Subject: Folding welding table for site and small-shop work

Hello,

We sell tools to mobile welders and small repair shops. They tack frames and brackets on the floor or on trestles because a proper fixture table won't go in the van. We'd like a folding welding table with a holed top. We expect to sell about 2,000 a year. It should be a mid-priced trade tool.

Our customers already own fixture tools with 5/8 in (15.9 mm) shanks, made for holes at 2 in (50.8 mm) centres, so the top must take those. Frames up to 800 x 500 mm should lie on it with a ring of free holes outside them. Ordinary clamps need at least 30 mm of free edge all round. People work at it standing or on a stool, so the work face should be 700 to 900 mm above the floor.

It must carry 140 kg set down in the middle, and one and a half times that without lasting bend. With the full load on, it should also stand a 200 N shove from the long side at top height.

Folded, it has to go in a van rack slot 1,250 mm long, 700 mm wide and 200 mm high, and stay shut on the road. Two people will carry it, so please keep it under 35 kg. One person should be able to set it up and fold it without tools. It must be safe to load as soon as it is unfolded, with nothing left that somebody can forget.

It will live in dry workshops on level floors, among spatter and grinding dust. The welder's return clamp goes on the top, and we don't want current running through the moving joints. Tops wear out, so a customer should be able to change the top and keep the rest.

Regards

# The design

## What 140 kg does to a folding table

140 kg is 1,370 N. I size for 1,560 N in the middle, which leaves a margin of about 14%, plus about 210 N for the top and its frame. Folding legs also spread, and a slippery floor gives no help. With crossed legs at 50 degrees:

- Vertical force at each of four upper pivots: 1,770 / 4 = 443 N.
- Horizontal force at each: 443 x (311 + 305) / 364 = 750 N, from the foot and pivot distances about the crossing.
- Together: about 870 N per pivot.

At each pivot the spreading force is larger than the weight, so a welded frame must hold it, not the replaceable top.

## The hole grid sets the top

An 800 x 500 mm job needs whole holes outside it. Seventeen columns put the inner edges of the outer holes at 398 mm from the middle, under the job. Eighteen put them at 424 mm. Eleven rows reach 246 mm; twelve reach 271 mm. So the grid is 18 x 12, 216 holes of 16 mm. Half a pitch of margin gives a top of 914.4 x 609.6 mm, and the pitch carries on if two tables stand edge to edge.

The strip between two hole rows is 50.8 - 16 = 34.8 mm wide. A 30 mm angle or a 28 mm tube fits in it, so no frame member blocks a hole.

## Ways to fold, and ways to stay open

| Choice | Taken | Alternative | Why it loses |
|---|---|---|---|
| Legs | Crossed pairs, one diagonal with a knee | Straight crossed legs, one upper end sliding | Flat, the upper ends lie 475 + 468 = 943 mm apart; the slide would run about 180 mm past the top |
| Legs | As above | A hinged leg frame at each end | Folds thinner, but has two stays to set and check instead of one knee |
| Holding open | Knee past centre against fixed tabs | Spring latch | A catch that can be left undone or fouled by dust |
| Top | 3.8 mm plate on a frame | 6 mm plate, no frame | Across a hole row its second moment is 418 x 6³ / 12 = 7,500 mm⁴; two side rails give 29,000 |

## Four axes and a knee that shuts itself

The long leg hangs from the frame at one end. The short leg crosses it at a pin and stops at the knee, 169 mm up the leg from there. A U-shaped brace carries the diagonal on to a hinge at the other end of the frame. Frame, long leg, short leg and U-brace form one linkage with one movement.

Open, the knee lies 6 mm beyond the line from crossing to hinge. Two 6 mm tabs on the U-brace land on the short leg. The 870 N at the hinge turns the U-brace about the knee with about 92 N·m per side. The tab's far end is 107 mm from the knee, so it presses with about 92,000 / 107 = 860 N. Load shuts the knee.

To fold, the user tips the table off its feet and lifts the bow of the U-brace. The long leg swings 44 degrees and the legs lie side by side. A 6.35 mm lock pin then ties them together. In use it is parked in the near long leg.

## Sizing the steel

**Legs.** Square tube 28 x 28 x 2. Bending peaks at the crossing: 443 N x 311 mm = 138 N·m, over 1,570 mm³ at the cross hole, which gives about 90 MPa. The 28 mm width plus a 1.5 mm thrust washer leaves 0.5 mm of play on a stock 30 mm shoulder screw.

**Side rails.** Angle 30 x 30 x 3. If the brace brings half the load to the middle of each rail, that bends it with 780 x 610 / 4 = 119 N·m. The legs' outward pull acts 35 mm below the rail's neutral axis and adds 750 x 35 = 26 N·m. Over 645 mm³ at the screw hole, and with the direct tension, that gives about 230 MPa. At 1.5 times it is about 345 MPa, just below the 355 MPa yield of S355.

**Brace.** Bent sheet, 54 mm deep in the middle. The folded U-brace lies just off it and rests on it when the table lies on its top.

**Hinge bracket.** Leg tube, because the hinge force twists it and a closed section resists that.

**Top screws.** Fourteen M6 countersunk screws between the fixture holes. The sink is 2.8 mm deep, which leaves a 1 mm land in the plate. The frame holes are 9 mm, which leaves 1.5 mm each way for welding scatter.

## Making 2,000 a year without dies

| Piece | Count | Material | Process and what it asks |
|---|---|---|---|
| Top plate | 1 | S355, oiled | Laser cut, countersink, break the rim 0.3 mm |
| Side and end rails | 2 + 2 | S355 angle | Saw and drill; end rails coped 9 mm deep to clear the R5 root |
| Hinge bracket | 1 | S355 tube | Saw, cope, drill |
| Brace | 1 | S235 sheet, 3 mm | Laser cut, one bend |
| Pivot and hinge lugs | 2 + 2 | S355, 10 mm | Laser cut, tap; bevel the pivot lugs |
| Long and short legs | 2 + 2 | S355 tube | Saw square, drill both walls |
| Straps | 2 | S355 flat 30 x 4 | Saw; 5 mm land at each end for the weld |
| U-brace | 1 | S355 tube | Bend at three tube depths, drill |
| Stop tabs | 2 | S355, 6 mm | Laser cut |
| Sleeves | 4 | S235, zinc plated | Saw tube to 12 and 17 mm |

The frame, legs and U-brace are MIG welded and then powder coated, with threads, pivot holes, nut seats and the frame's upper face masked. The top stays bare for the return clamp. Last, a yellow band 120 mm wide is to be painted round the middle of the bow, where the hand goes; the model doesn't have it yet.

Bought: shoulder screws 12 x 30, thin M10 nuts, 10 mm clevis pins in 42CrMo4, hairpins, washers, M6 screws with all-metal lock nuts that bear the heat of the top, and the lock pin with its bail.

## Assembly, upside down

1. Set the top on the frame, fit screws and nuts, and turn both face down.
2. Hinge the U-brace to its lugs.
3. Hang the long leg from the pivot lugs.
4. Lower the short leg between the long legs. Fit sleeves, washers and pins at the crossing, then at the knee, then the hairpins.
5. Park the lock pin.

## Verdict against the brief

| Target | Verdict |
|---|---|
| 5/8 in tools at 2 in centres | Met as drawn: 16 mm holes at 50.8 mm. That leaves the shank only about 0.1 mm of play in all, so the drawing must set a lower limit for the laser-cut holes |
| Free holes round an 800 x 500 mm job | Met: hole edges start at 848 x 543 mm |
| 30 mm of free edge | Met: 34.8 mm all round on the underside; the ends of two pivot screws stand 5 mm further out, 40 mm below it |
| Height 700 to 900 mm | Met: 805 mm |
| 140 kg, and 1.5 times without lasting bend | To be tested; by calculation the legs pass easily and the rails only just, and knee pins are estimated at up to 430 MPa |
| 200 N shove, loaded | Tipping met: 161 N·m against about 390 N·m; sideways stiffness to be tested |
| Slot 1,250 x 700 x 200 mm | Met as drawn: about 1,125 x 610 x 170 mm; to be worked out again with the feet further out |
| Stays shut on the road | To be tested; the lock pin ties the legs |
| Under 35 kg | Met as drawn: 30 kg, which leaves about 5 kg for everything still to be added |
| One person, no tools | To be tested |
| Safe once unfolded, nothing to forget | Missed: no catch to set, but about 620 N on an end tips the empty table, and the knee must be checked after a move; to be tested on smooth and rough floors |
| Current kept out of the joints | Met with the clamp on the bare top |
| Spatter and grinding dust | Missed: the pivots are unsealed and must be tested in dust; a bead under a stop tab keeps the knee from shutting fully, so the tabs need a shield |
| Replaceable top | Met: 14 screws, frame stays whole |
| Mid-priced at 2,000 a year | Not costed; parts, welding and coating must be priced before release |

The folded overhang fits the slot as drawn, and plain feet suit level floors. The other weak spots stay open:

- Full load on a small patch in the middle may put the top about 3 mm out of flat, an estimate to be tested. If any of it remains afterwards, the top needs more support there.
- About 294 x 311 / 147 = 620 N on an overhanging end tips the empty table. The feet must stand further out, both lengthwise and across, so that a person sitting on any edge or corner can't tip it. The folded size and the rails, which get more spread, must then be worked out again.
- A jolt, or a carry by both ends, can open the knee. The table is moved empty, and the knee is checked afterwards. A spring on each side must hold the knee on its tabs through both; its pull has to be worked out and tested, and makes the bow harder to lift.
- Folded, the legs stick out about 210 mm past the top.
- The parked lock pin stands about 11 mm past the long edge, low down. It needs a parking place further in.
- The scissors can pinch, and the plain tube feet have no levelling. The middle of the bow keeps the hand clear of legs and brace, and its yellow band will mark it as the place to hold. The 12.5 mm gaps between long and short legs can still catch fingers and need guards.

The model that follows still lacks the feet further out, the knee springs, the tab shields, the leg guards and the yellow band. People could be hurt without them, so they hold up its release.

design.py (build123d, millimetres) builds the pieces and their assembly, and ends with product, the parts list, where each made piece names the folder of its shop programs. Its other words: bodies: what moves as one, the first standing still; joins: how the copies of a body hold; joints: a tree, each at 0 in the pose drawn; after: joints that move first; holds_by: the pair that keeps a setting, or hand, or load; lifted: off the floor for this move; flexible: thin and springy; stops: copies that meet at the end of a range; loops: pins that close a linkage; order: each copy with the way it comes from, and how far; show: about six seconds of the product at work; comes_out: pulls right out; bends: pressed aside as the other moves; carries: the load of its use; yearly: how many are made in a year; spec: the ratings, loads, sizes and flows of such a product; turn: leaves its place by turning.

FILE: design.py
from math import acos, asin, cos, degrees, hypot, radians, sin

from build123d import *


# Top plate: 9 gauge, with holes for 5/8 in fixture tools
HEIGHT = 805
TOP_L, TOP_W, TOP_T, TOP_R = 914.4, 609.6, 3.8, 10
EDGE_BREAK = 0.3  # round the rim, on both faces
GRID, COLUMNS, ROWS, FIXTURE_D = 50.8, 18, 12, 16
UNDER = HEIGHT - TOP_T
M6, M6_CLEAR, M6_SINK, HEAD_SUNK = 6, 6.6, 12.2, 0.1  # DIN 965 M6, the head just below the face

# Welded frame: four rails of angle 30 x 30 x 3 and two cross members, each under screws between the fixture holes
ANGLE = 30
ANGLE_T, GAUGE = 3, 16  # the gauge runs from the heel to the screws
ROOT_R = 5  # EN 10056 root of the rolled angle: copes and lugs clear it, the rails are drawn without it
RAIL_HOLE = 9  # the welded frame floats on its screws, under flange nuts
SIDE_Y, SIDE_SCREWS = 5 * GRID, (-7 * GRID, 0, 7 * GRID)
END_X, END_SCREWS = 8 * GRID, (-4 * GRID, 4 * GRID)
BRACE_X, BRACE_SCREWS = 0, (-3 * GRID, 3 * GRID)
BRACKET_X, BRACKET_SCREWS = -6 * GRID, (-2 * GRID, 2 * GRID)
FLANGE_SCREWS = ([(x, side * SIDE_Y) for side in (-1, 1) for x in SIDE_SCREWS]
                 + [(side * END_X, y) for side in (-1, 1) for y in END_SCREWS] + [(BRACE_X, y) for y in BRACE_SCREWS])
TUBE_SCREWS = [(BRACKET_X, y) for y in BRACKET_SCREWS]
SCREWS = FLANGE_SCREWS + TUBE_SCREWS
TOP_SCREW_L, BRACKET_SCREW_L, SCREW_HEAD_H, FRAME_NUT_H = 16, 45, 3, 7.3
SIDE_L = 2 * (END_X + GAUGE - ANGLE_T)  # the upright legs meet in open corner joints
CROSS_L = 2 * (SIDE_Y + GAUGE - ANGLE_T)  # end rails, brace and hinge bracket reach the side rails' uprights
COPE_L, COPE_DEPTH = ANGLE - ANGLE_T, ANGLE_T + ROOT_R + 1
BRACE_T, BRACE_R, BRACE_END_H = 3, 3, 27  # bent from sheet
REST_H, REST_L = 54, 350  # the deep middle of the brace, on which the folded U-brace rests

# Legs: precision square tube 28 x 28 x 2; lengths run along the tube from the crossing
TUBE, TUBE_R = 28, 3
WALL = 2
SLOPE = 50
FOOT, PIVOT, KNEE, LOCK, STRAP = 500, 475, 169, 160, 335
KNEE_END = 20
HINGE, PIVOT_END = 468, 15
KNEE_BELOW, HINGE_ABOVE = 4.5, 4.5  # off the tubes' middle: the knee lies 6 past centre, and load shuts it on its tabs
STRAP_W, STRAP_T, WELD_LAND = 30, 4, 5
TAB_L, TAB_W, TAB_T, TAB_R, TAB_START, TAB_LAP = 80, 50, 6, 2, 27, 19
BOW_R, BOW_REACH = 3 * TUBE, 150  # centre line of the U-brace: its radius, and how far it runs past the knee

# Pivots
LUG_W, LUG_T, LUG_R, LUG_END = 25, 10, 6, 15
LUG_BEVEL = ROOT_R + 1
HINGE_LUG_W, HINGE_LUG_BACK = 28, 4  # set back from its hole, clear of the fixture holes above it
M10, SHOULDER_D, SHOULDER_L, THREAD_L, SHOULDER_HOLE = 10, 12, 30, 18, 12.3  # shoulder screw 12 x 30, M10 x 18
THRUST_D, THRUST_BORE, THRUST_T = 18, 12.1, 1.5  # DIN 988 12 x 18 between lug and tube
PIN_D, PIN_HOLE, PIN_HEAD_D, PIN_HEAD_H, PIN_CHAMFER, PIN_EDGE = 10, 10.3, 14, 3, 1, 0.5
LOWER_PIN_L, UPPER_PIN_L, COTTER_HOLE, COTTER_END = 80, 85, 4, 4.5
SLEEVE_D, SLEEVE_WALL, SHORT_SLEEVE_L, LONG_SLEEVE_L = 16, 2.5, 12, 17  # spacers between the tubes
WASHER_D, WASHER_BORE, WASHER_T = 20, 10.5, 2  # ISO 7089 M10
PLAY = 0.25

# Lock pin 1/4 x 3 1/2 in with a square bail
LOCK_D, LOCK_L, LOCK_HOLE, LOCK_HEAD_D, LOCK_HEAD_H = 6.35, 89, 7, 11, 10
LOCK_OUT = 51  # how far the parked pin stands out
BAIL_WIRE, BAIL_PLAY, BAIL_REACH, BAIL_EYE, BAIL_LEAN = 2.3, 0.1, 52, 83, 15.5

# What follows from these sizes
SEAT = TUBE / 2 + PLAY  # from the middle of a tube to the head, washer or sleeve beside it
LUG_Y = CROSS_L / 2 - LUG_T
LONG_Y = LUG_Y - THRUST_T - SEAT
SHORT_Y = LONG_Y - SHORT_SLEEVE_L - 2 * SEAT
BOW_Y = SHORT_Y - LONG_SLEEVE_L - 2 * SEAT
EAR_Y = BOW_Y - SEAT - THRUST_T
LONG_STRAP_L, SHORT_STRAP_L = (2 * (y - WELD_LAND) + TUBE for y in (LONG_Y, SHORT_Y))
RUN, RISE = cos(radians(SLOPE)), sin(radians(SLOPE))
ARM = HINGE - KNEE
CROSSING = Vector(0, 0, FOOT * RISE + TUBE / 2 * RUN)
LONG_LEG = Pos(CROSSING) * Rot(Y=-SLOPE)  # x up the leg, z out of its upper face
SHORT_LEG = Pos(CROSSING) * Rot(Z=180) * Rot(Y=-SLOPE)
PIVOT_AT = (LONG_LEG * Pos(PIVOT, 0, 0)).position
LOCK_AT = (LONG_LEG * Pos(-LOCK, 0, 0)).position
KNEE_AT = (SHORT_LEG * Pos(KNEE, 0, -KNEE_BELOW)).position
HINGE_AT = (SHORT_LEG * Pos(HINGE, 0, HINGE_ABOVE)).position
PIVOT_DROP, HINGE_DROP = UNDER - ANGLE_T - PIVOT_AT.Z, UNDER - TUBE - HINGE_AT.Z


def make_top_plate():
    with BuildPart() as plate:
        with BuildSketch():
            RectangleRounded(TOP_L, TOP_W, TOP_R)
        extrude(amount=TOP_T)
        chamfer(plate.edges().filter_by(Plane.XY), EDGE_BREAK)
        with GridLocations(GRID, GRID, COLUMNS, ROWS):
            Hole(FIXTURE_D / 2)
        with Locations([(x, y, TOP_T) for x, y in SCREWS]):
            CounterSinkHole(M6_CLEAR / 2, M6_SINK / 2, counter_sink_angle=90)
    return plate.part


def drilled_angle(length, screws):
    """Along x, the heel on the axis; the drilled flange lies on z = 0."""
    with BuildPart() as rail:
        with BuildSketch(Plane.YZ):
            Rectangle(ANGLE, ANGLE_T, align=Align.MIN)
            Rectangle(ANGLE_T, ANGLE, align=Align.MIN)
        extrude(amount=length / 2, both=True)
        with Locations([(x, GAUGE) for x in screws]):
            Hole(RAIL_HOLE / 2)
    return rail.part


def make_side_rail():
    return drilled_angle(SIDE_L, SIDE_SCREWS)


def coped(member):
    """Both ends are cut back round the side rails' flanges and roots"""
    with BuildPart() as cross:
        add(member)
        with BuildSketch():
            with Locations([(side * (CROSS_L - COPE_L) / 2, 0) for side in (-1, 1)]):
                Rectangle(COPE_L, 2 * ANGLE)
        extrude(amount=COPE_DEPTH, mode=Mode.SUBTRACT)
    return cross.part


def make_end_rail():
    return coped(drilled_angle(CROSS_L, END_SCREWS))


def make_brace():
    """It lies as the rails do; the web tapers from the rest to the side rails."""
    with BuildPart() as brace:
        with BuildSketch(Plane.YZ) as section:
            Rectangle(ANGLE, BRACE_T, align=Align.MIN)
            Rectangle(BRACE_T, REST_H, align=Align.MIN)
            fillet(section.vertices().sort_by_distance((BRACE_T, BRACE_T))[0], BRACE_R)
            fillet(section.vertices().sort_by_distance((0, 0))[0], BRACE_R + BRACE_T)
        extrude(amount=CROSS_L / 2, both=True)
        with BuildSketch(Plane.XZ):
            Polygon((REST_L / 2, REST_H), (CROSS_L / 2, BRACE_END_H), (CROSS_L / 2, REST_H), align=None)
            mirror(about=Plane.YZ)
        extrude(amount=-BRACE_T, mode=Mode.SUBTRACT)
        with Locations([(x, GAUGE) for x in BRACE_SCREWS]):
            Hole(RAIL_HOLE / 2)
    return coped(brace.part)


def make_hinge_bracket():
    """Leg tube along x, lying on z = 0: its closed section takes the twist of the U-brace's thrust to the side rails."""
    with BuildPart() as bracket:
        with BuildSketch(Plane.YZ):
            with Locations((0, TUBE / 2)):
                add(tube_section())
        extrude(amount=CROSS_L / 2, both=True)
        with Locations([(x, 0) for x in BRACKET_SCREWS]):
            Hole(RAIL_HOLE / 2)
    return coped(bracket.part)


def tapped_lug(width, drop, back=0):
    with BuildPart() as lug:
        with BuildSketch() as outline:
            with Locations((-back, -LUG_END)):
                Rectangle(width, LUG_END + drop, align=(Align.CENTER, Align.MIN))
            fillet(outline.vertices().group_by(Axis.Y)[0], LUG_R)
        extrude(amount=LUG_T)
        Hole(M10 / 2)  # tapped for the shoulder screw
    return lug.part


def make_pivot_lug():
    with BuildPart() as lug:
        add(tapped_lug(LUG_W, PIVOT_DROP))
        chamfer(lug.edges().group_by(Axis.Y)[-1].sort_by(Axis.Z)[-1], LUG_BEVEL)  # in the root of the rail
    return lug.part


def make_hinge_lug():
    return tapped_lug(HINGE_LUG_W, HINGE_DROP, HINGE_LUG_BACK)


def tube_section():
    with BuildSketch() as section:
        RectangleRounded(TUBE, TUBE, TUBE_R)
        RectangleRounded(TUBE - 2 * WALL, TUBE - 2 * WALL, TUBE_R - WALL, mode=Mode.SUBTRACT)
    return section.sketch


# Cross holes of the tubes: x, z, diameter
LONG_HOLES = [(PIVOT, 0, SHOULDER_HOLE), (0, 0, PIN_HOLE), (-LOCK, 0, LOCK_HOLE)]
SHORT_HOLES = [(KNEE, -KNEE_BELOW, PIN_HOLE), (0, 0, PIN_HOLE), (-LOCK, 0, LOCK_HOLE)]
BOW_HOLES = [(ARM, HINGE_ABOVE, SHOULDER_HOLE), (0, -KNEE_BELOW, PIN_HOLE)]


def leg_tube(top, holes):
    """Along x, the crossing at the origin."""
    with BuildPart() as tube:
        with BuildSketch(Plane.YZ.offset(-FOOT)):
            add(tube_section())
        extrude(amount=FOOT + top)
        for x, z, d in holes:
            with Locations(Pos(x, 0, z) * Rot(X=90)):
                Hole(d / 2)
    return tube.part


def make_long_leg():
    return leg_tube(PIVOT + PIVOT_END, LONG_HOLES)


def make_short_leg():
    return leg_tube(KNEE + KNEE_END, SHORT_HOLES)


def make_u_brace():
    """The arms along x, the knee at x = 0."""
    end = ARM + PIVOT_END
    with BuildPart() as bow:
        with BuildLine():
            FilletPolyline((end, -BOW_Y), (-BOW_REACH, -BOW_Y), (-BOW_REACH, BOW_Y), (end, BOW_Y), radius=BOW_R)
        with BuildSketch(Plane.YZ.offset(end)):
            with Locations((-BOW_Y, 0)):
                add(tube_section())
        sweep()
        for x, z, d in BOW_HOLES:
            with Locations(Pos(x, 0, z) * Rot(X=90)):
                Hole(d / 2)
    return bow.part


def strap(length):
    with BuildPart() as bar:
        with BuildSketch():
            Rectangle(length, STRAP_W)
        extrude(amount=STRAP_T)
    return bar.part


def make_long_strap():
    return strap(LONG_STRAP_L)


def make_short_strap():
    return strap(SHORT_STRAP_L)


def make_stop_tab():
    with BuildPart() as tab:
        with BuildSketch():
            RectangleRounded(TAB_L, TAB_W, TAB_R)
        extrude(amount=TAB_T)
    return tab.part


def ring(d, bore, length):
    with BuildPart() as spacer:
        with BuildSketch():
            Circle(d / 2)
            Circle(bore / 2, mode=Mode.SUBTRACT)
        extrude(amount=length)
    return spacer.part


def make_short_sleeve():
    return ring(SLEEVE_D, SLEEVE_D - 2 * SLEEVE_WALL, SHORT_SLEEVE_L)


def make_long_sleeve():
    return ring(SLEEVE_D, SLEEVE_D - 2 * SLEEVE_WALL, LONG_SLEEVE_L)


def hinge_pin(length):
    """A bought clevis pin. The head stands on z = 0, the shank points down."""
    with BuildPart() as pin:
        with BuildSketch():
            Circle(PIN_HEAD_D / 2)
        extrude(amount=PIN_HEAD_H)
        with BuildSketch():
            Circle(PIN_D / 2)
        extrude(amount=-length)
        chamfer(pin.edges().sort_by(Axis.Z)[-1], PIN_EDGE)
        chamfer(pin.edges().sort_by(Axis.Z)[0], PIN_CHAMFER)
        with Locations(Pos(Z=COTTER_END - length) * Rot(Y=90)):
            Hole(COTTER_HOLE / 2)
    return pin.part


def make_lower_pin():
    return hinge_pin(LOWER_PIN_L)


def make_upper_pin():
    return hinge_pin(UPPER_PIN_L)


def make_washer():
    return ring(WASHER_D, WASHER_BORE, WASHER_T)


def make_thrust_washer():
    return ring(THRUST_D, THRUST_BORE, THRUST_T)


def countersunk_screw(length):
    """DIN 965 M6, cross recess."""
    head_d, head_h = 11, SCREW_HEAD_H
    recess_r, floor_r, recess_w = 3.3, 1, 1.2
    with BuildPart() as screw:
        with BuildSketch(Plane.XZ):
            Polygon((0, 0), (0, -length), (M6 / 2, -length), (M6 / 2, -head_h),
                    (head_d / 2, (head_d - M6) / 2 - head_h), (head_d / 2, 0), align=None)
        revolve(axis=Axis.Z)
        with BuildSketch(Plane.XZ, Plane.YZ):
            Polygon((-recess_r, 0), (-floor_r, -head_h), (floor_r, -head_h), (recess_r, 0), align=None)
        extrude(amount=recess_w / 2, both=True, mode=Mode.SUBTRACT)
    return screw.part


def make_top_screw():
    return countersunk_screw(TOP_SCREW_L)


def make_bracket_screw():
    return countersunk_screw(BRACKET_SCREW_L)


def make_shoulder_screw():
    """Head and socket as ISO 7379; the shoulder stands on z = 0, the thread points down."""
    head_d, head_h, key, socket_depth = 18, 9, 6, 5
    with BuildPart() as screw:
        for d, z, height in (M10, -THREAD_L, THREAD_L), (SHOULDER_D, 0, SHOULDER_L), (head_d, SHOULDER_L, head_h):
            with BuildSketch(Plane.XY.offset(z)):
                Circle(d / 2)
            extrude(amount=height)
        chamfer([screw.edges().sort_by(Axis.Z)[end] for end in (0, -1)], PIN_CHAMFER)
        with BuildSketch(Plane.XY.offset(SHOULDER_L + head_h)):
            RegularPolygon(key / 2, 6, major_radius=False)
        extrude(amount=-socket_depth, mode=Mode.SUBTRACT)
    return screw.part


def hex_nut(d, flats, height):
    with BuildPart() as nut:
        with BuildSketch():
            RegularPolygon(flats / 2, 6, major_radius=False)
            Circle(d / 2, mode=Mode.SUBTRACT)
        extrude(amount=height)
    return nut.part


def make_thin_nut():
    return hex_nut(M10, flats=16, height=5)  # ISO 4035


def make_frame_nut():
    """DIN 6927 M6: an all-metal lock nut, which bears the heat of the top."""
    flange_d, flange_t = 14.2, 1.1
    with BuildPart() as nut:
        add(hex_nut(M6, flats=10, height=FRAME_NUT_H))
        add(ring(flange_d, M6, flange_t))
    return nut.part


def make_hairpin():
    """3.5 x 75: the straight leg runs along x through the pin, the waved leg springs round it."""
    wire, tip, loop_r, wave_r, flare, lead = 3.5, 23, 11, 5, 30, 10
    seat_r = (PIN_D + wire) / 2
    back = (loop_r + (loop_r - seat_r) * cos(radians(flare))) / sin(radians(flare))
    with BuildPart() as hairpin:
        with BuildLine() as path:
            seat = CenterArc((0, 0), seat_r, 90 - flare, 2 * flare)
            lip = JernArc(seat @ 1, seat % 1, wave_r, -2 * flare)
            Line(lip @ 1, lip @ 1 + (lip % 1) * lead)
            neck = JernArc(seat @ 0, -(seat % 0), wave_r, 2 * flare)
            rise = Line(neck @ 1, neck @ 1 + (neck % 1) * back)
            loop = JernArc(rise @ 1, rise % 1, loop_r, -180 - flare)
            Line(loop @ 1, (-tip, 0))
        with BuildSketch(Plane.YZ.offset(-tip)):
            Circle(wire / 2)
        sweep(path=path.wire())
    return hairpin.part


def make_lock_pin():
    with BuildPart() as pin:
        with BuildSketch():
            Circle(LOCK_HEAD_D / 2)
        extrude(amount=LOCK_HEAD_H)
        with BuildSketch():
            Circle(LOCK_D / 2)
        extrude(amount=-LOCK_L)
        chamfer([pin.edges().sort_by(Axis.Z)[end] for end in (0, -1)], PIN_CHAMFER)
        with Locations(Pos(Z=LOCK_HEAD_H / 2) * Rot(X=90)):
            Hole(BAIL_WIRE / 2 + BAIL_PLAY)
    return pin.part


def make_bail():
    """In the lock pin's frame: a loop through its head, a square bow, and an eye over its tip."""
    top, bend_r, loop_w, loop_l = LOCK_HEAD_H / 2, 2.5, 10, 20
    eye_r = (LOCK_D + BAIL_WIRE) / 2 + BAIL_PLAY
    with BuildPart() as bail:
        with BuildLine() as path:
            loop = FilletPolyline((0.7 * loop_l, -0.3 * loop_w, top), (0, -loop_w, top), (0, loop_w, top),
                                  (loop_l, 0, top), (BAIL_REACH / 2, 0, top), radius=bend_r)
            bow = FilletPolyline((BAIL_REACH / 2, 0, top), (BAIL_REACH, 0, top), (BAIL_REACH, 0, -BAIL_EYE),
                                 (2 * eye_r * sin(radians(60)), 0, -BAIL_EYE), radius=2 * bend_r)
            neck = TangentArc(bow @ 1, Vector(eye_r, 0, -BAIL_EYE).rotate(Axis.Z, 30), tangent=(-1, 0, 0))
            ThreePointArc(neck @ 1, (-eye_r, 0, -BAIL_EYE), Vector(eye_r, 0, -BAIL_EYE).rotate(Axis.Z, -30))
        with BuildSketch(Plane(loop @ 0, z_dir=loop % 0)):
            Circle(BAIL_WIRE / 2)
        sweep(path=path.wire())
    return bail.part


def on_axis(point, y, way, turn=0):
    """A place on a pivot axis: z points along y (way = 1) or against it, and x rises by turn."""
    x_dir = (cos(radians(turn)), 0, sin(radians(turn)))
    return Plane((point.X, y, point.Z), x_dir, (0, way, 0)).location


def pair(point, y, way, turns=(0, 0)):
    """The near and the far place on a pivot axis, with z pointing out or in."""
    return [on_axis(point, side * y, side * way, turn) for side, turn in zip((-1, 1), turns)]


def under_top(x, y, turn):
    """The place of an angle whose screws lie about x, y; at turn = 0 its heel faces +y."""
    return Pos(x, y, UNDER) * Rot(Z=turn) * Rot(X=180) * Pos(Y=-GAUGE)


OUT, IN = 1, -1
LOWER_HEAD_Y, UPPER_HEAD_Y = LONG_Y + SEAT + WASHER_T, BOW_Y - SEAT - WASHER_T
LOWER_COTTER_Y, UPPER_COTTER_Y = LOWER_HEAD_Y - LOWER_PIN_L + COTTER_END, UPPER_HEAD_Y + UPPER_PIN_L - COTTER_END
LOWER_TURNS, UPPER_TURNS = (205, 160), (260, 195)  # where the hairpins' loops point
ON_LEGS = Pos(-STRAP, 0, TUBE / 2) * Rot(Z=90)
TAB_X, TAB_Y = KNEE - TAB_START - TAB_L / 2, BOW_Y + TUBE / 2 - TAB_LAP + TAB_W / 2
PARKED = on_axis(LOCK_AT, -LONG_Y - TUBE / 2 - LOCK_OUT, -1, 180 + SLOPE - BAIL_LEAN)

if __name__ == "__main__":
    side_rail, end_rail, tab = make_side_rail(), make_end_rail(), make_stop_tab()
    pivot_lug, hinge_lug = make_pivot_lug(), make_hinge_lug()
    long_leg, short_leg = make_long_leg(), make_short_leg()
    short_sleeve, long_sleeve = make_short_sleeve(), make_long_sleeve()
    lower_pin, upper_pin, washer, hairpin = make_lower_pin(), make_upper_pin(), make_washer(), make_hairpin()
    top_screw, shoulder_screw, nut = make_top_screw(), make_shoulder_screw(), make_thin_nut()
    bracket_screw, frame_nut, thrust_washer = make_bracket_screw(), make_frame_nut(), make_thrust_washer()
    shoulder_places = pair(PIVOT_AT, LUG_Y, IN) + pair(HINGE_AT, EAR_Y, OUT)
    assembly = Compound(children=[
        Pos(Z=UNDER) * make_top_plate(),  # Top plate-1
        under_top(0, -SIDE_Y, 180) * side_rail,  # Side rail-1
        under_top(0, SIDE_Y, 0) * side_rail,  # Side rail-2
        under_top(-END_X, 0, 90) * end_rail,  # End rail-1
        under_top(END_X, 0, -90) * end_rail,  # End rail-2
        under_top(BRACE_X, 0, 90) * make_brace(),  # Brace-1
        Pos(BRACKET_X, 0, UNDER) * Rot(Z=90) * Rot(X=180) * make_hinge_bracket(),  # Hinge bracket-1
        *[place * pivot_lug for place in pair(PIVOT_AT, LUG_Y, OUT, (0, 180))],  # Pivot lug
        *[on_axis(HINGE_AT, y, -1) * hinge_lug for y in (LUG_T - EAR_Y, EAR_Y)],  # Hinge lug
        *[Pos(x, y, HEIGHT - HEAD_SUNK) * top_screw for x, y in FLANGE_SCREWS],  # Top screw
        *[Pos(x, y, HEIGHT - HEAD_SUNK) * bracket_screw for x, y in TUBE_SCREWS],  # Bracket screw
        *[Pos(x, y, UNDER - ANGLE_T) * Rot(X=180) * frame_nut for x, y in FLANGE_SCREWS],  # Frame nut
        *[Pos(x, y, UNDER - TUBE) * Rot(X=180) * frame_nut for x, y in TUBE_SCREWS],  # Frame nut
        *[LONG_LEG * Pos(Y=y) * long_leg for y in (-LONG_Y, LONG_Y)],  # Long leg
        LONG_LEG * ON_LEGS * make_long_strap(),  # Long strap-1
        *[SHORT_LEG * Pos(Y=y) * short_leg for y in (SHORT_Y, -SHORT_Y)],  # Short leg
        SHORT_LEG * ON_LEGS * make_short_strap(),  # Short strap-1
        SHORT_LEG * Pos(X=KNEE) * make_u_brace(),  # U-brace-1
        *[SHORT_LEG * Pos(TAB_X, y, TUBE / 2) * tab for y in (TAB_Y, -TAB_Y)],  # Stop tab
        *[place * shoulder_screw for place in shoulder_places],  # Shoulder screw
        *[place * thrust_washer for place in shoulder_places],  # Thrust washer
        *[place * nut for place in pair(PIVOT_AT, LUG_Y + LUG_T, OUT) + pair(HINGE_AT, EAR_Y - LUG_T, IN)],  # Thin nut
        *[place * short_sleeve for place in pair(CROSSING, SHORT_Y + SEAT, OUT)],  # Short sleeve
        *[place * long_sleeve for place in pair(KNEE_AT, BOW_Y + SEAT, OUT)],  # Long sleeve
        *[place * lower_pin for place in pair(CROSSING, LOWER_HEAD_Y, OUT, LOWER_TURNS)],  # Lower pin
        *[place * upper_pin for place in pair(KNEE_AT, UPPER_HEAD_Y, IN, UPPER_TURNS)],  # Upper pin
        *[place * washer for place in pair(CROSSING, LONG_Y + SEAT, OUT) + pair(CROSSING, SHORT_Y - SEAT, IN)],  # Washer
        *[place * washer for place in pair(KNEE_AT, BOW_Y - SEAT, IN) + pair(KNEE_AT, SHORT_Y + SEAT, OUT)],  # Washer
        *[place * hairpin for place in pair(CROSSING, LOWER_COTTER_Y, OUT, LOWER_TURNS)],  # Hairpin
        *[place * hairpin for place in pair(KNEE_AT, UPPER_COTTER_Y, IN, UPPER_TURNS)],  # Hairpin
        PARKED * make_lock_pin(),  # Lock pin-1
        PARKED * make_bail(),  # Bail-1
    ])


def copies(name, *numbers):
    return [f"{name}-{n}" for n in numbers]


def put(names, way, travel):
    return {"put": names, "from": way, "travel": travel}


def put_pair(name, near, way, travel):
    """A near copy and the far one after it go on along their pivot axis, from outside or inside."""
    return [put(copies(name, near + n), [0, side * way, 0], travel) for n, side in enumerate((-1, 1))]


def made(name, material, finish):
    return {"folder": name.lower().replace(" ", "_").replace("-", "_"), "material": material, "finish": finish}


def bought_screw(length, grams):
    return {"bought": f"countersunk screw DIN 965 M6 x {length}, class 8.8", "material": "steel", "finish": ZINC, "grams": grams,
            "threads": [{"male": True, "d": M6, "pitch": 1, "from": [0, 0, -SCREW_HEAD_H], "to": [0, 0, -length]}]}


def bought_pin(length, grams):
    return {"bought": f"clevis pin {PIN_D} x {length} with small head and cotter hole, quenched and tempered",
            "material": "alloy steel 42CrMo4", "finish": ZINC, "grams": grams}


# Folded, the legs lie side by side, and the knee makes a flat triangle with the two upper pivots
TO_PIVOT, TO_HINGE, SPAN = hypot(PIVOT - KNEE, KNEE_BELOW), (HINGE_AT - KNEE_AT).length, (PIVOT_AT - HINGE_AT).length
AT_KNEE = acos((TO_PIVOT ** 2 + TO_HINGE ** 2 - SPAN ** 2) / (2 * TO_PIVOT * TO_HINGE))
AT_HINGE = asin(TO_PIVOT * sin(AT_KNEE) / SPAN)
ARM_SKEW = asin((KNEE_BELOW + HINGE_ABOVE) / TO_HINGE)
FOLD = degrees(AT_KNEE + ARM_SKEW - asin(KNEE_BELOW / TO_PIVOT))
BRACE_SWING = SLOPE + degrees(ARM_SKEW + asin((PIVOT_AT.Z - HINGE_AT.Z) / SPAN) - AT_HINGE)
LEG_SWING = FOLD - BRACE_SWING - (180 - 2 * SLOPE)
LEG_BACK = 0.02  # degrees that the long leg first swings out, as the knee comes over centre
BAIL_UP, BAIL_DOWN, BAIL_OPEN = 90 - BAIL_LEAN, -90 - BAIL_LEAN, 100
RATED_N = 1560  # 350 lb, balanced between the feet; 600 N on an overhanging end tips the table
STEEL, GREEN, ZINC = "structural steel S355", "#0f8563 paint", "zinc steel"  # the green is a powder coat
UP, DOWN, ACROSS = [0, 0, 1], [0, 0, -1], [0, 1, 0]
CROSS_MEMBERS = ["End rail-1", "Hinge bracket-1", "Brace-1", "End rail-2"]
LOCK_UNIT = "wire lock pin 1/4 x 3 1/2 in, square bail"

product = {
    "name": "Folding perforated welding table",
    "yearly": 2000,
    "pieces": {
        "Top plate": made("Top plate", STEEL, "#65625e oiled steel"),
        **{name: made(name, STEEL, GREEN) for name in (
            "Side rail", "End rail", "Hinge bracket", "Pivot lug", "Hinge lug", "Long leg", "Long strap",
            "Short leg", "Short strap", "U-brace", "Stop tab")},
        "Brace": made("Brace", "mild steel S235", GREEN),
        **{name: made(name, "mild steel S235", ZINC) for name in ("Short sleeve", "Long sleeve")},
        "Lower pin": bought_pin(LOWER_PIN_L, grams=52),
        "Upper pin": bought_pin(UPPER_PIN_L, grams=55),
        "Washer": {"bought": "ISO7089 M10"},
        "Thrust washer": {"bought": "shim washer DIN 988 12 x 18 x 1.5", "material": "steel", "finish": ZINC, "grams": 1.6},
        "Thin nut": {"bought": "ISO4035 M10"},
        "Frame nut": {"bought": "all-metal flange lock nut DIN 6927 M6, class 8", "material": "steel", "finish": ZINC, "grams": 4,
                      "threads": [{"male": False, "d": M6, "pitch": 1, "from": [0, 0, 0], "to": [0, 0, FRAME_NUT_H]}]},
        "Top screw": bought_screw(TOP_SCREW_L, grams=4),
        "Bracket screw": bought_screw(BRACKET_SCREW_L, grams=9),
        "Shoulder screw": {"bought": "socket shoulder screw 12 x 30, thread M10, class 12.9", "material": "steel",
                           "finish": "blackened steel", "grams": 54,
                           "threads": [{"male": True, "d": M10, "pitch": 1.5, "from": [0, 0, 0], "to": [0, 0, -THREAD_L]}]},
        "Hairpin": {"bought": "hairpin cotter clip 3.5 x 75", "material": "spring steel", "finish": ZINC, "grams": 12,
                    "flexible": True},
        "Lock pin": {"bought": LOCK_UNIT, "material": "steel", "finish": ZINC, "grams": 29},
        "Bail": {"bought": LOCK_UNIT, "material": "spring steel", "finish": ZINC, "grams": 8, "flexible": True},
    },
    "bodies": {  # pins, sleeves, washers and hairpins are free to turn, and count with one of their tubes
        "top": ["Top plate-1"],
        "long leg": ["Long strap-1", *copies("Long leg", 1, 2), *copies("Lower pin", 1, 2),
                     *copies("Short sleeve", 1, 2), *copies("Washer", 1, 2, 3, 4), *copies("Hairpin", 1, 2)],
        "short leg": ["Short strap-1", *copies("Short leg", 1, 2)],
        "U-brace": ["U-brace-1", *copies("Stop tab", 1, 2), *copies("Upper pin", 1, 2),
                    *copies("Long sleeve", 1, 2), *copies("Washer", 5, 6, 7, 8), *copies("Hairpin", 3, 4)],
        "lock pin": ["Lock pin-1"],
        "bail": ["Bail-1"],
    },
    "joins": [  # MIG welds, none on the frame's upper face; each pair of lugs is screwed to a jig bar for welding
        *[[member, f"Side rail-{n}", "weld"] for member in CROSS_MEMBERS for n in (1, 2)],  # at flange and upright
        *[join for n in (1, 2) for join in (
            [f"Pivot lug-{n}", f"Side rail-{n}", "weld"],
            [f"Hinge lug-{n}", "Hinge bracket-1", "weld"],
            ["Long strap-1", f"Long leg-{n}", "weld"],
            ["Short strap-1", f"Short leg-{n}", "weld"],
            [f"Stop tab-{n}", "U-brace-1", "weld"],
            [f"Hairpin-{n}", f"Lower pin-{n}", "snap"],
            [f"Hairpin-{n + 2}", f"Upper pin-{n}", "snap"])],
    ],
    "joints": [  # pivot, hinge and knee move together; the table is tipped off its feet rather than lifted
        {"name": "pivot", "type": "hinge", "on": "top", "moves": "long leg", "at": PIVOT_AT, "axis": ACROSS,
         "range": [-LEG_BACK, LEG_SWING]},
        {"name": "hinge", "type": "hinge", "on": "top", "moves": "U-brace", "at": HINGE_AT, "axis": ACROSS,
         "range": [-BRACE_SWING, 0]},
        {"name": "knee", "type": "hinge", "on": "U-brace", "moves": "short leg", "at": KNEE_AT, "axis": ACROSS,
         "range": [0, FOLD], "lifted": True},
        {"name": "lock", "type": "turn-slide", "on": "long leg", "moves": "lock pin", "at": PARKED.position, "axis": ACROSS,
         "range": {"slide": [LOCK_OUT - LOCK_L, LOCK_OUT], "turn": [-180, 180]}, "after": {"bail": BAIL_OPEN}, "comes_out": True},
        {"name": "bail", "type": "hinge", "on": "lock pin", "moves": "bail", "at": (PARKED * Pos(Z=LOCK_HEAD_H / 2)).position,
         "axis": -PARKED.y_axis.direction, "range": [0, 180], "after": {"lock.turn": BAIL_UP},
         "holds_by": ["Bail-1", "Lock pin-1"]},  # unhooked, it swings on until it meets the shank or the leg
    ],
    "loops": [{"between": ["short leg", "long leg"], "at": CROSSING, "axis": ACROSS}],
    "stops": [
        {"joint": "knee", "at": 0, "between": ["Stop tab-1", "Short leg-1"]},
        {"joint": "knee", "at": FOLD, "between": ["Long strap-1", "Short leg-1"]},
        {"joint": "lock.slide", "at": LOCK_OUT, "between": ["Lock pin-1", "Long leg-1"]},
    ],
    "bends": [["Bail-1", "Lock pin-1"]],  # the eye is sprung off the pin's tip
    "order": [  # the legs are fitted with the table lying on its top
        {"group": "frame", "steps": [
            {"put": ["Side rail-1"]}, put(CROSS_MEMBERS, ACROSS, 40), put(["Side rail-2"], ACROSS, 40),
            put(copies("Pivot lug", 1, 2) + copies("Hinge lug", 1, 2), DOWN, 40)]},
        {"group": "bow", "steps": [{"put": ["U-brace-1"]}, put(copies("Stop tab", 1, 2), [RISE, 0, RUN], 20)]},
        {"group": "long", "steps": [{"put": ["Long strap-1"]}, put(copies("Long leg", 1, 2), [RISE, 0, -RUN], 20)]},
        {"group": "short", "steps": [{"put": ["Short strap-1"]}, put(copies("Short leg", 1, 2), [-RISE, 0, -RUN], 20)]},
        {"put": ["Top plate-1"]},
        put(["@frame"], DOWN, 70),
        put(copies("Top screw", *range(1, len(FLANGE_SCREWS) + 1)) + copies("Bracket screw", 1, 2), UP, 50),
        put(copies("Frame nut", *range(1, len(SCREWS) + 1)), DOWN, 60),
        put(["@bow"], [RUN, 0, -RISE], 60), put(copies("Thrust washer", 3, 4), DOWN, 45),
        *put_pair("Shoulder screw", 3, OUT, 55), *put_pair("Thin nut", 3, IN, 15),
        put(["@long"], [-RUN, 0, -RISE], 60), put(copies("Thrust washer", 1, 2), DOWN, 45),
        *put_pair("Shoulder screw", 1, IN, 55), *put_pair("Thin nut", 1, OUT, 15),
        put(["@short"], [RUN, 0, -RISE], 220),
        put(copies("Short sleeve", 1, 2), DOWN, 60), *put_pair("Washer", 1, OUT, 20),
        *put_pair("Lower pin", 1, OUT, 90), *put_pair("Washer", 3, IN, 20),
        put(copies("Long sleeve", 1, 2), DOWN, 60), *put_pair("Washer", 5, IN, 20),
        *put_pair("Upper pin", 1, IN, 95), *put_pair("Washer", 7, OUT, 20),
        *[put([f"Hairpin-{n}"], [cos(radians(turn)), 0, sin(radians(turn))], 35)
          for n, turn in enumerate(LOWER_TURNS + UPPER_TURNS, 1)],
        put(["Lock pin-1", "Bail-1"], [0, -1, 0], 45),  # it goes in with the bail unhooked
    ],
    "show": [
        {"move": {"lock.turn": BAIL_UP}, "seconds": 0.3},
        {"move": {"bail": BAIL_OPEN}, "seconds": 0.3},
        {"move": {"knee": FOLD, "lock.turn": BAIL_DOWN}, "seconds": 2.2},
        {"move": {"lock.slide": LOCK_OUT}, "seconds": 0.4},
        {"move": {"bail": 0}, "seconds": 0.4},
        {"move": {"bail": BAIL_OPEN}, "seconds": 0.3},
        {"move": {"lock.slide": 0}, "seconds": 0.3},
        {"move": {"knee": 0, "lock.turn": BAIL_UP}, "seconds": 2},
        {"move": {"bail": 0}, "seconds": 0.2},
        {"move": {"lock.turn": 0}, "seconds": 0.2},
    ],
    "carries": [{"on": ["Top plate-1"], "newtons": RATED_N}],
    "spec": {
        "size": [TOP_L, TOP_W, HEIGHT],
        "grams": 30000,
        # The inch kind of weld table: it takes 5/8 in tools and single 16 mm pins, but no metric two-pin stop or clamping bolt
        "mates": [["Top plate-1", "weld table 16"], ["Top plate-1", f"holes {GRID}"]],
        "work": [{"drive": "knee", "by": "arm", "out": "pivot", "travel": round(LEG_SWING, 1)}],
        "loads": [{"on": "Top plate-1", "newtons": RATED_N, "way": DOWN}],
    },
}
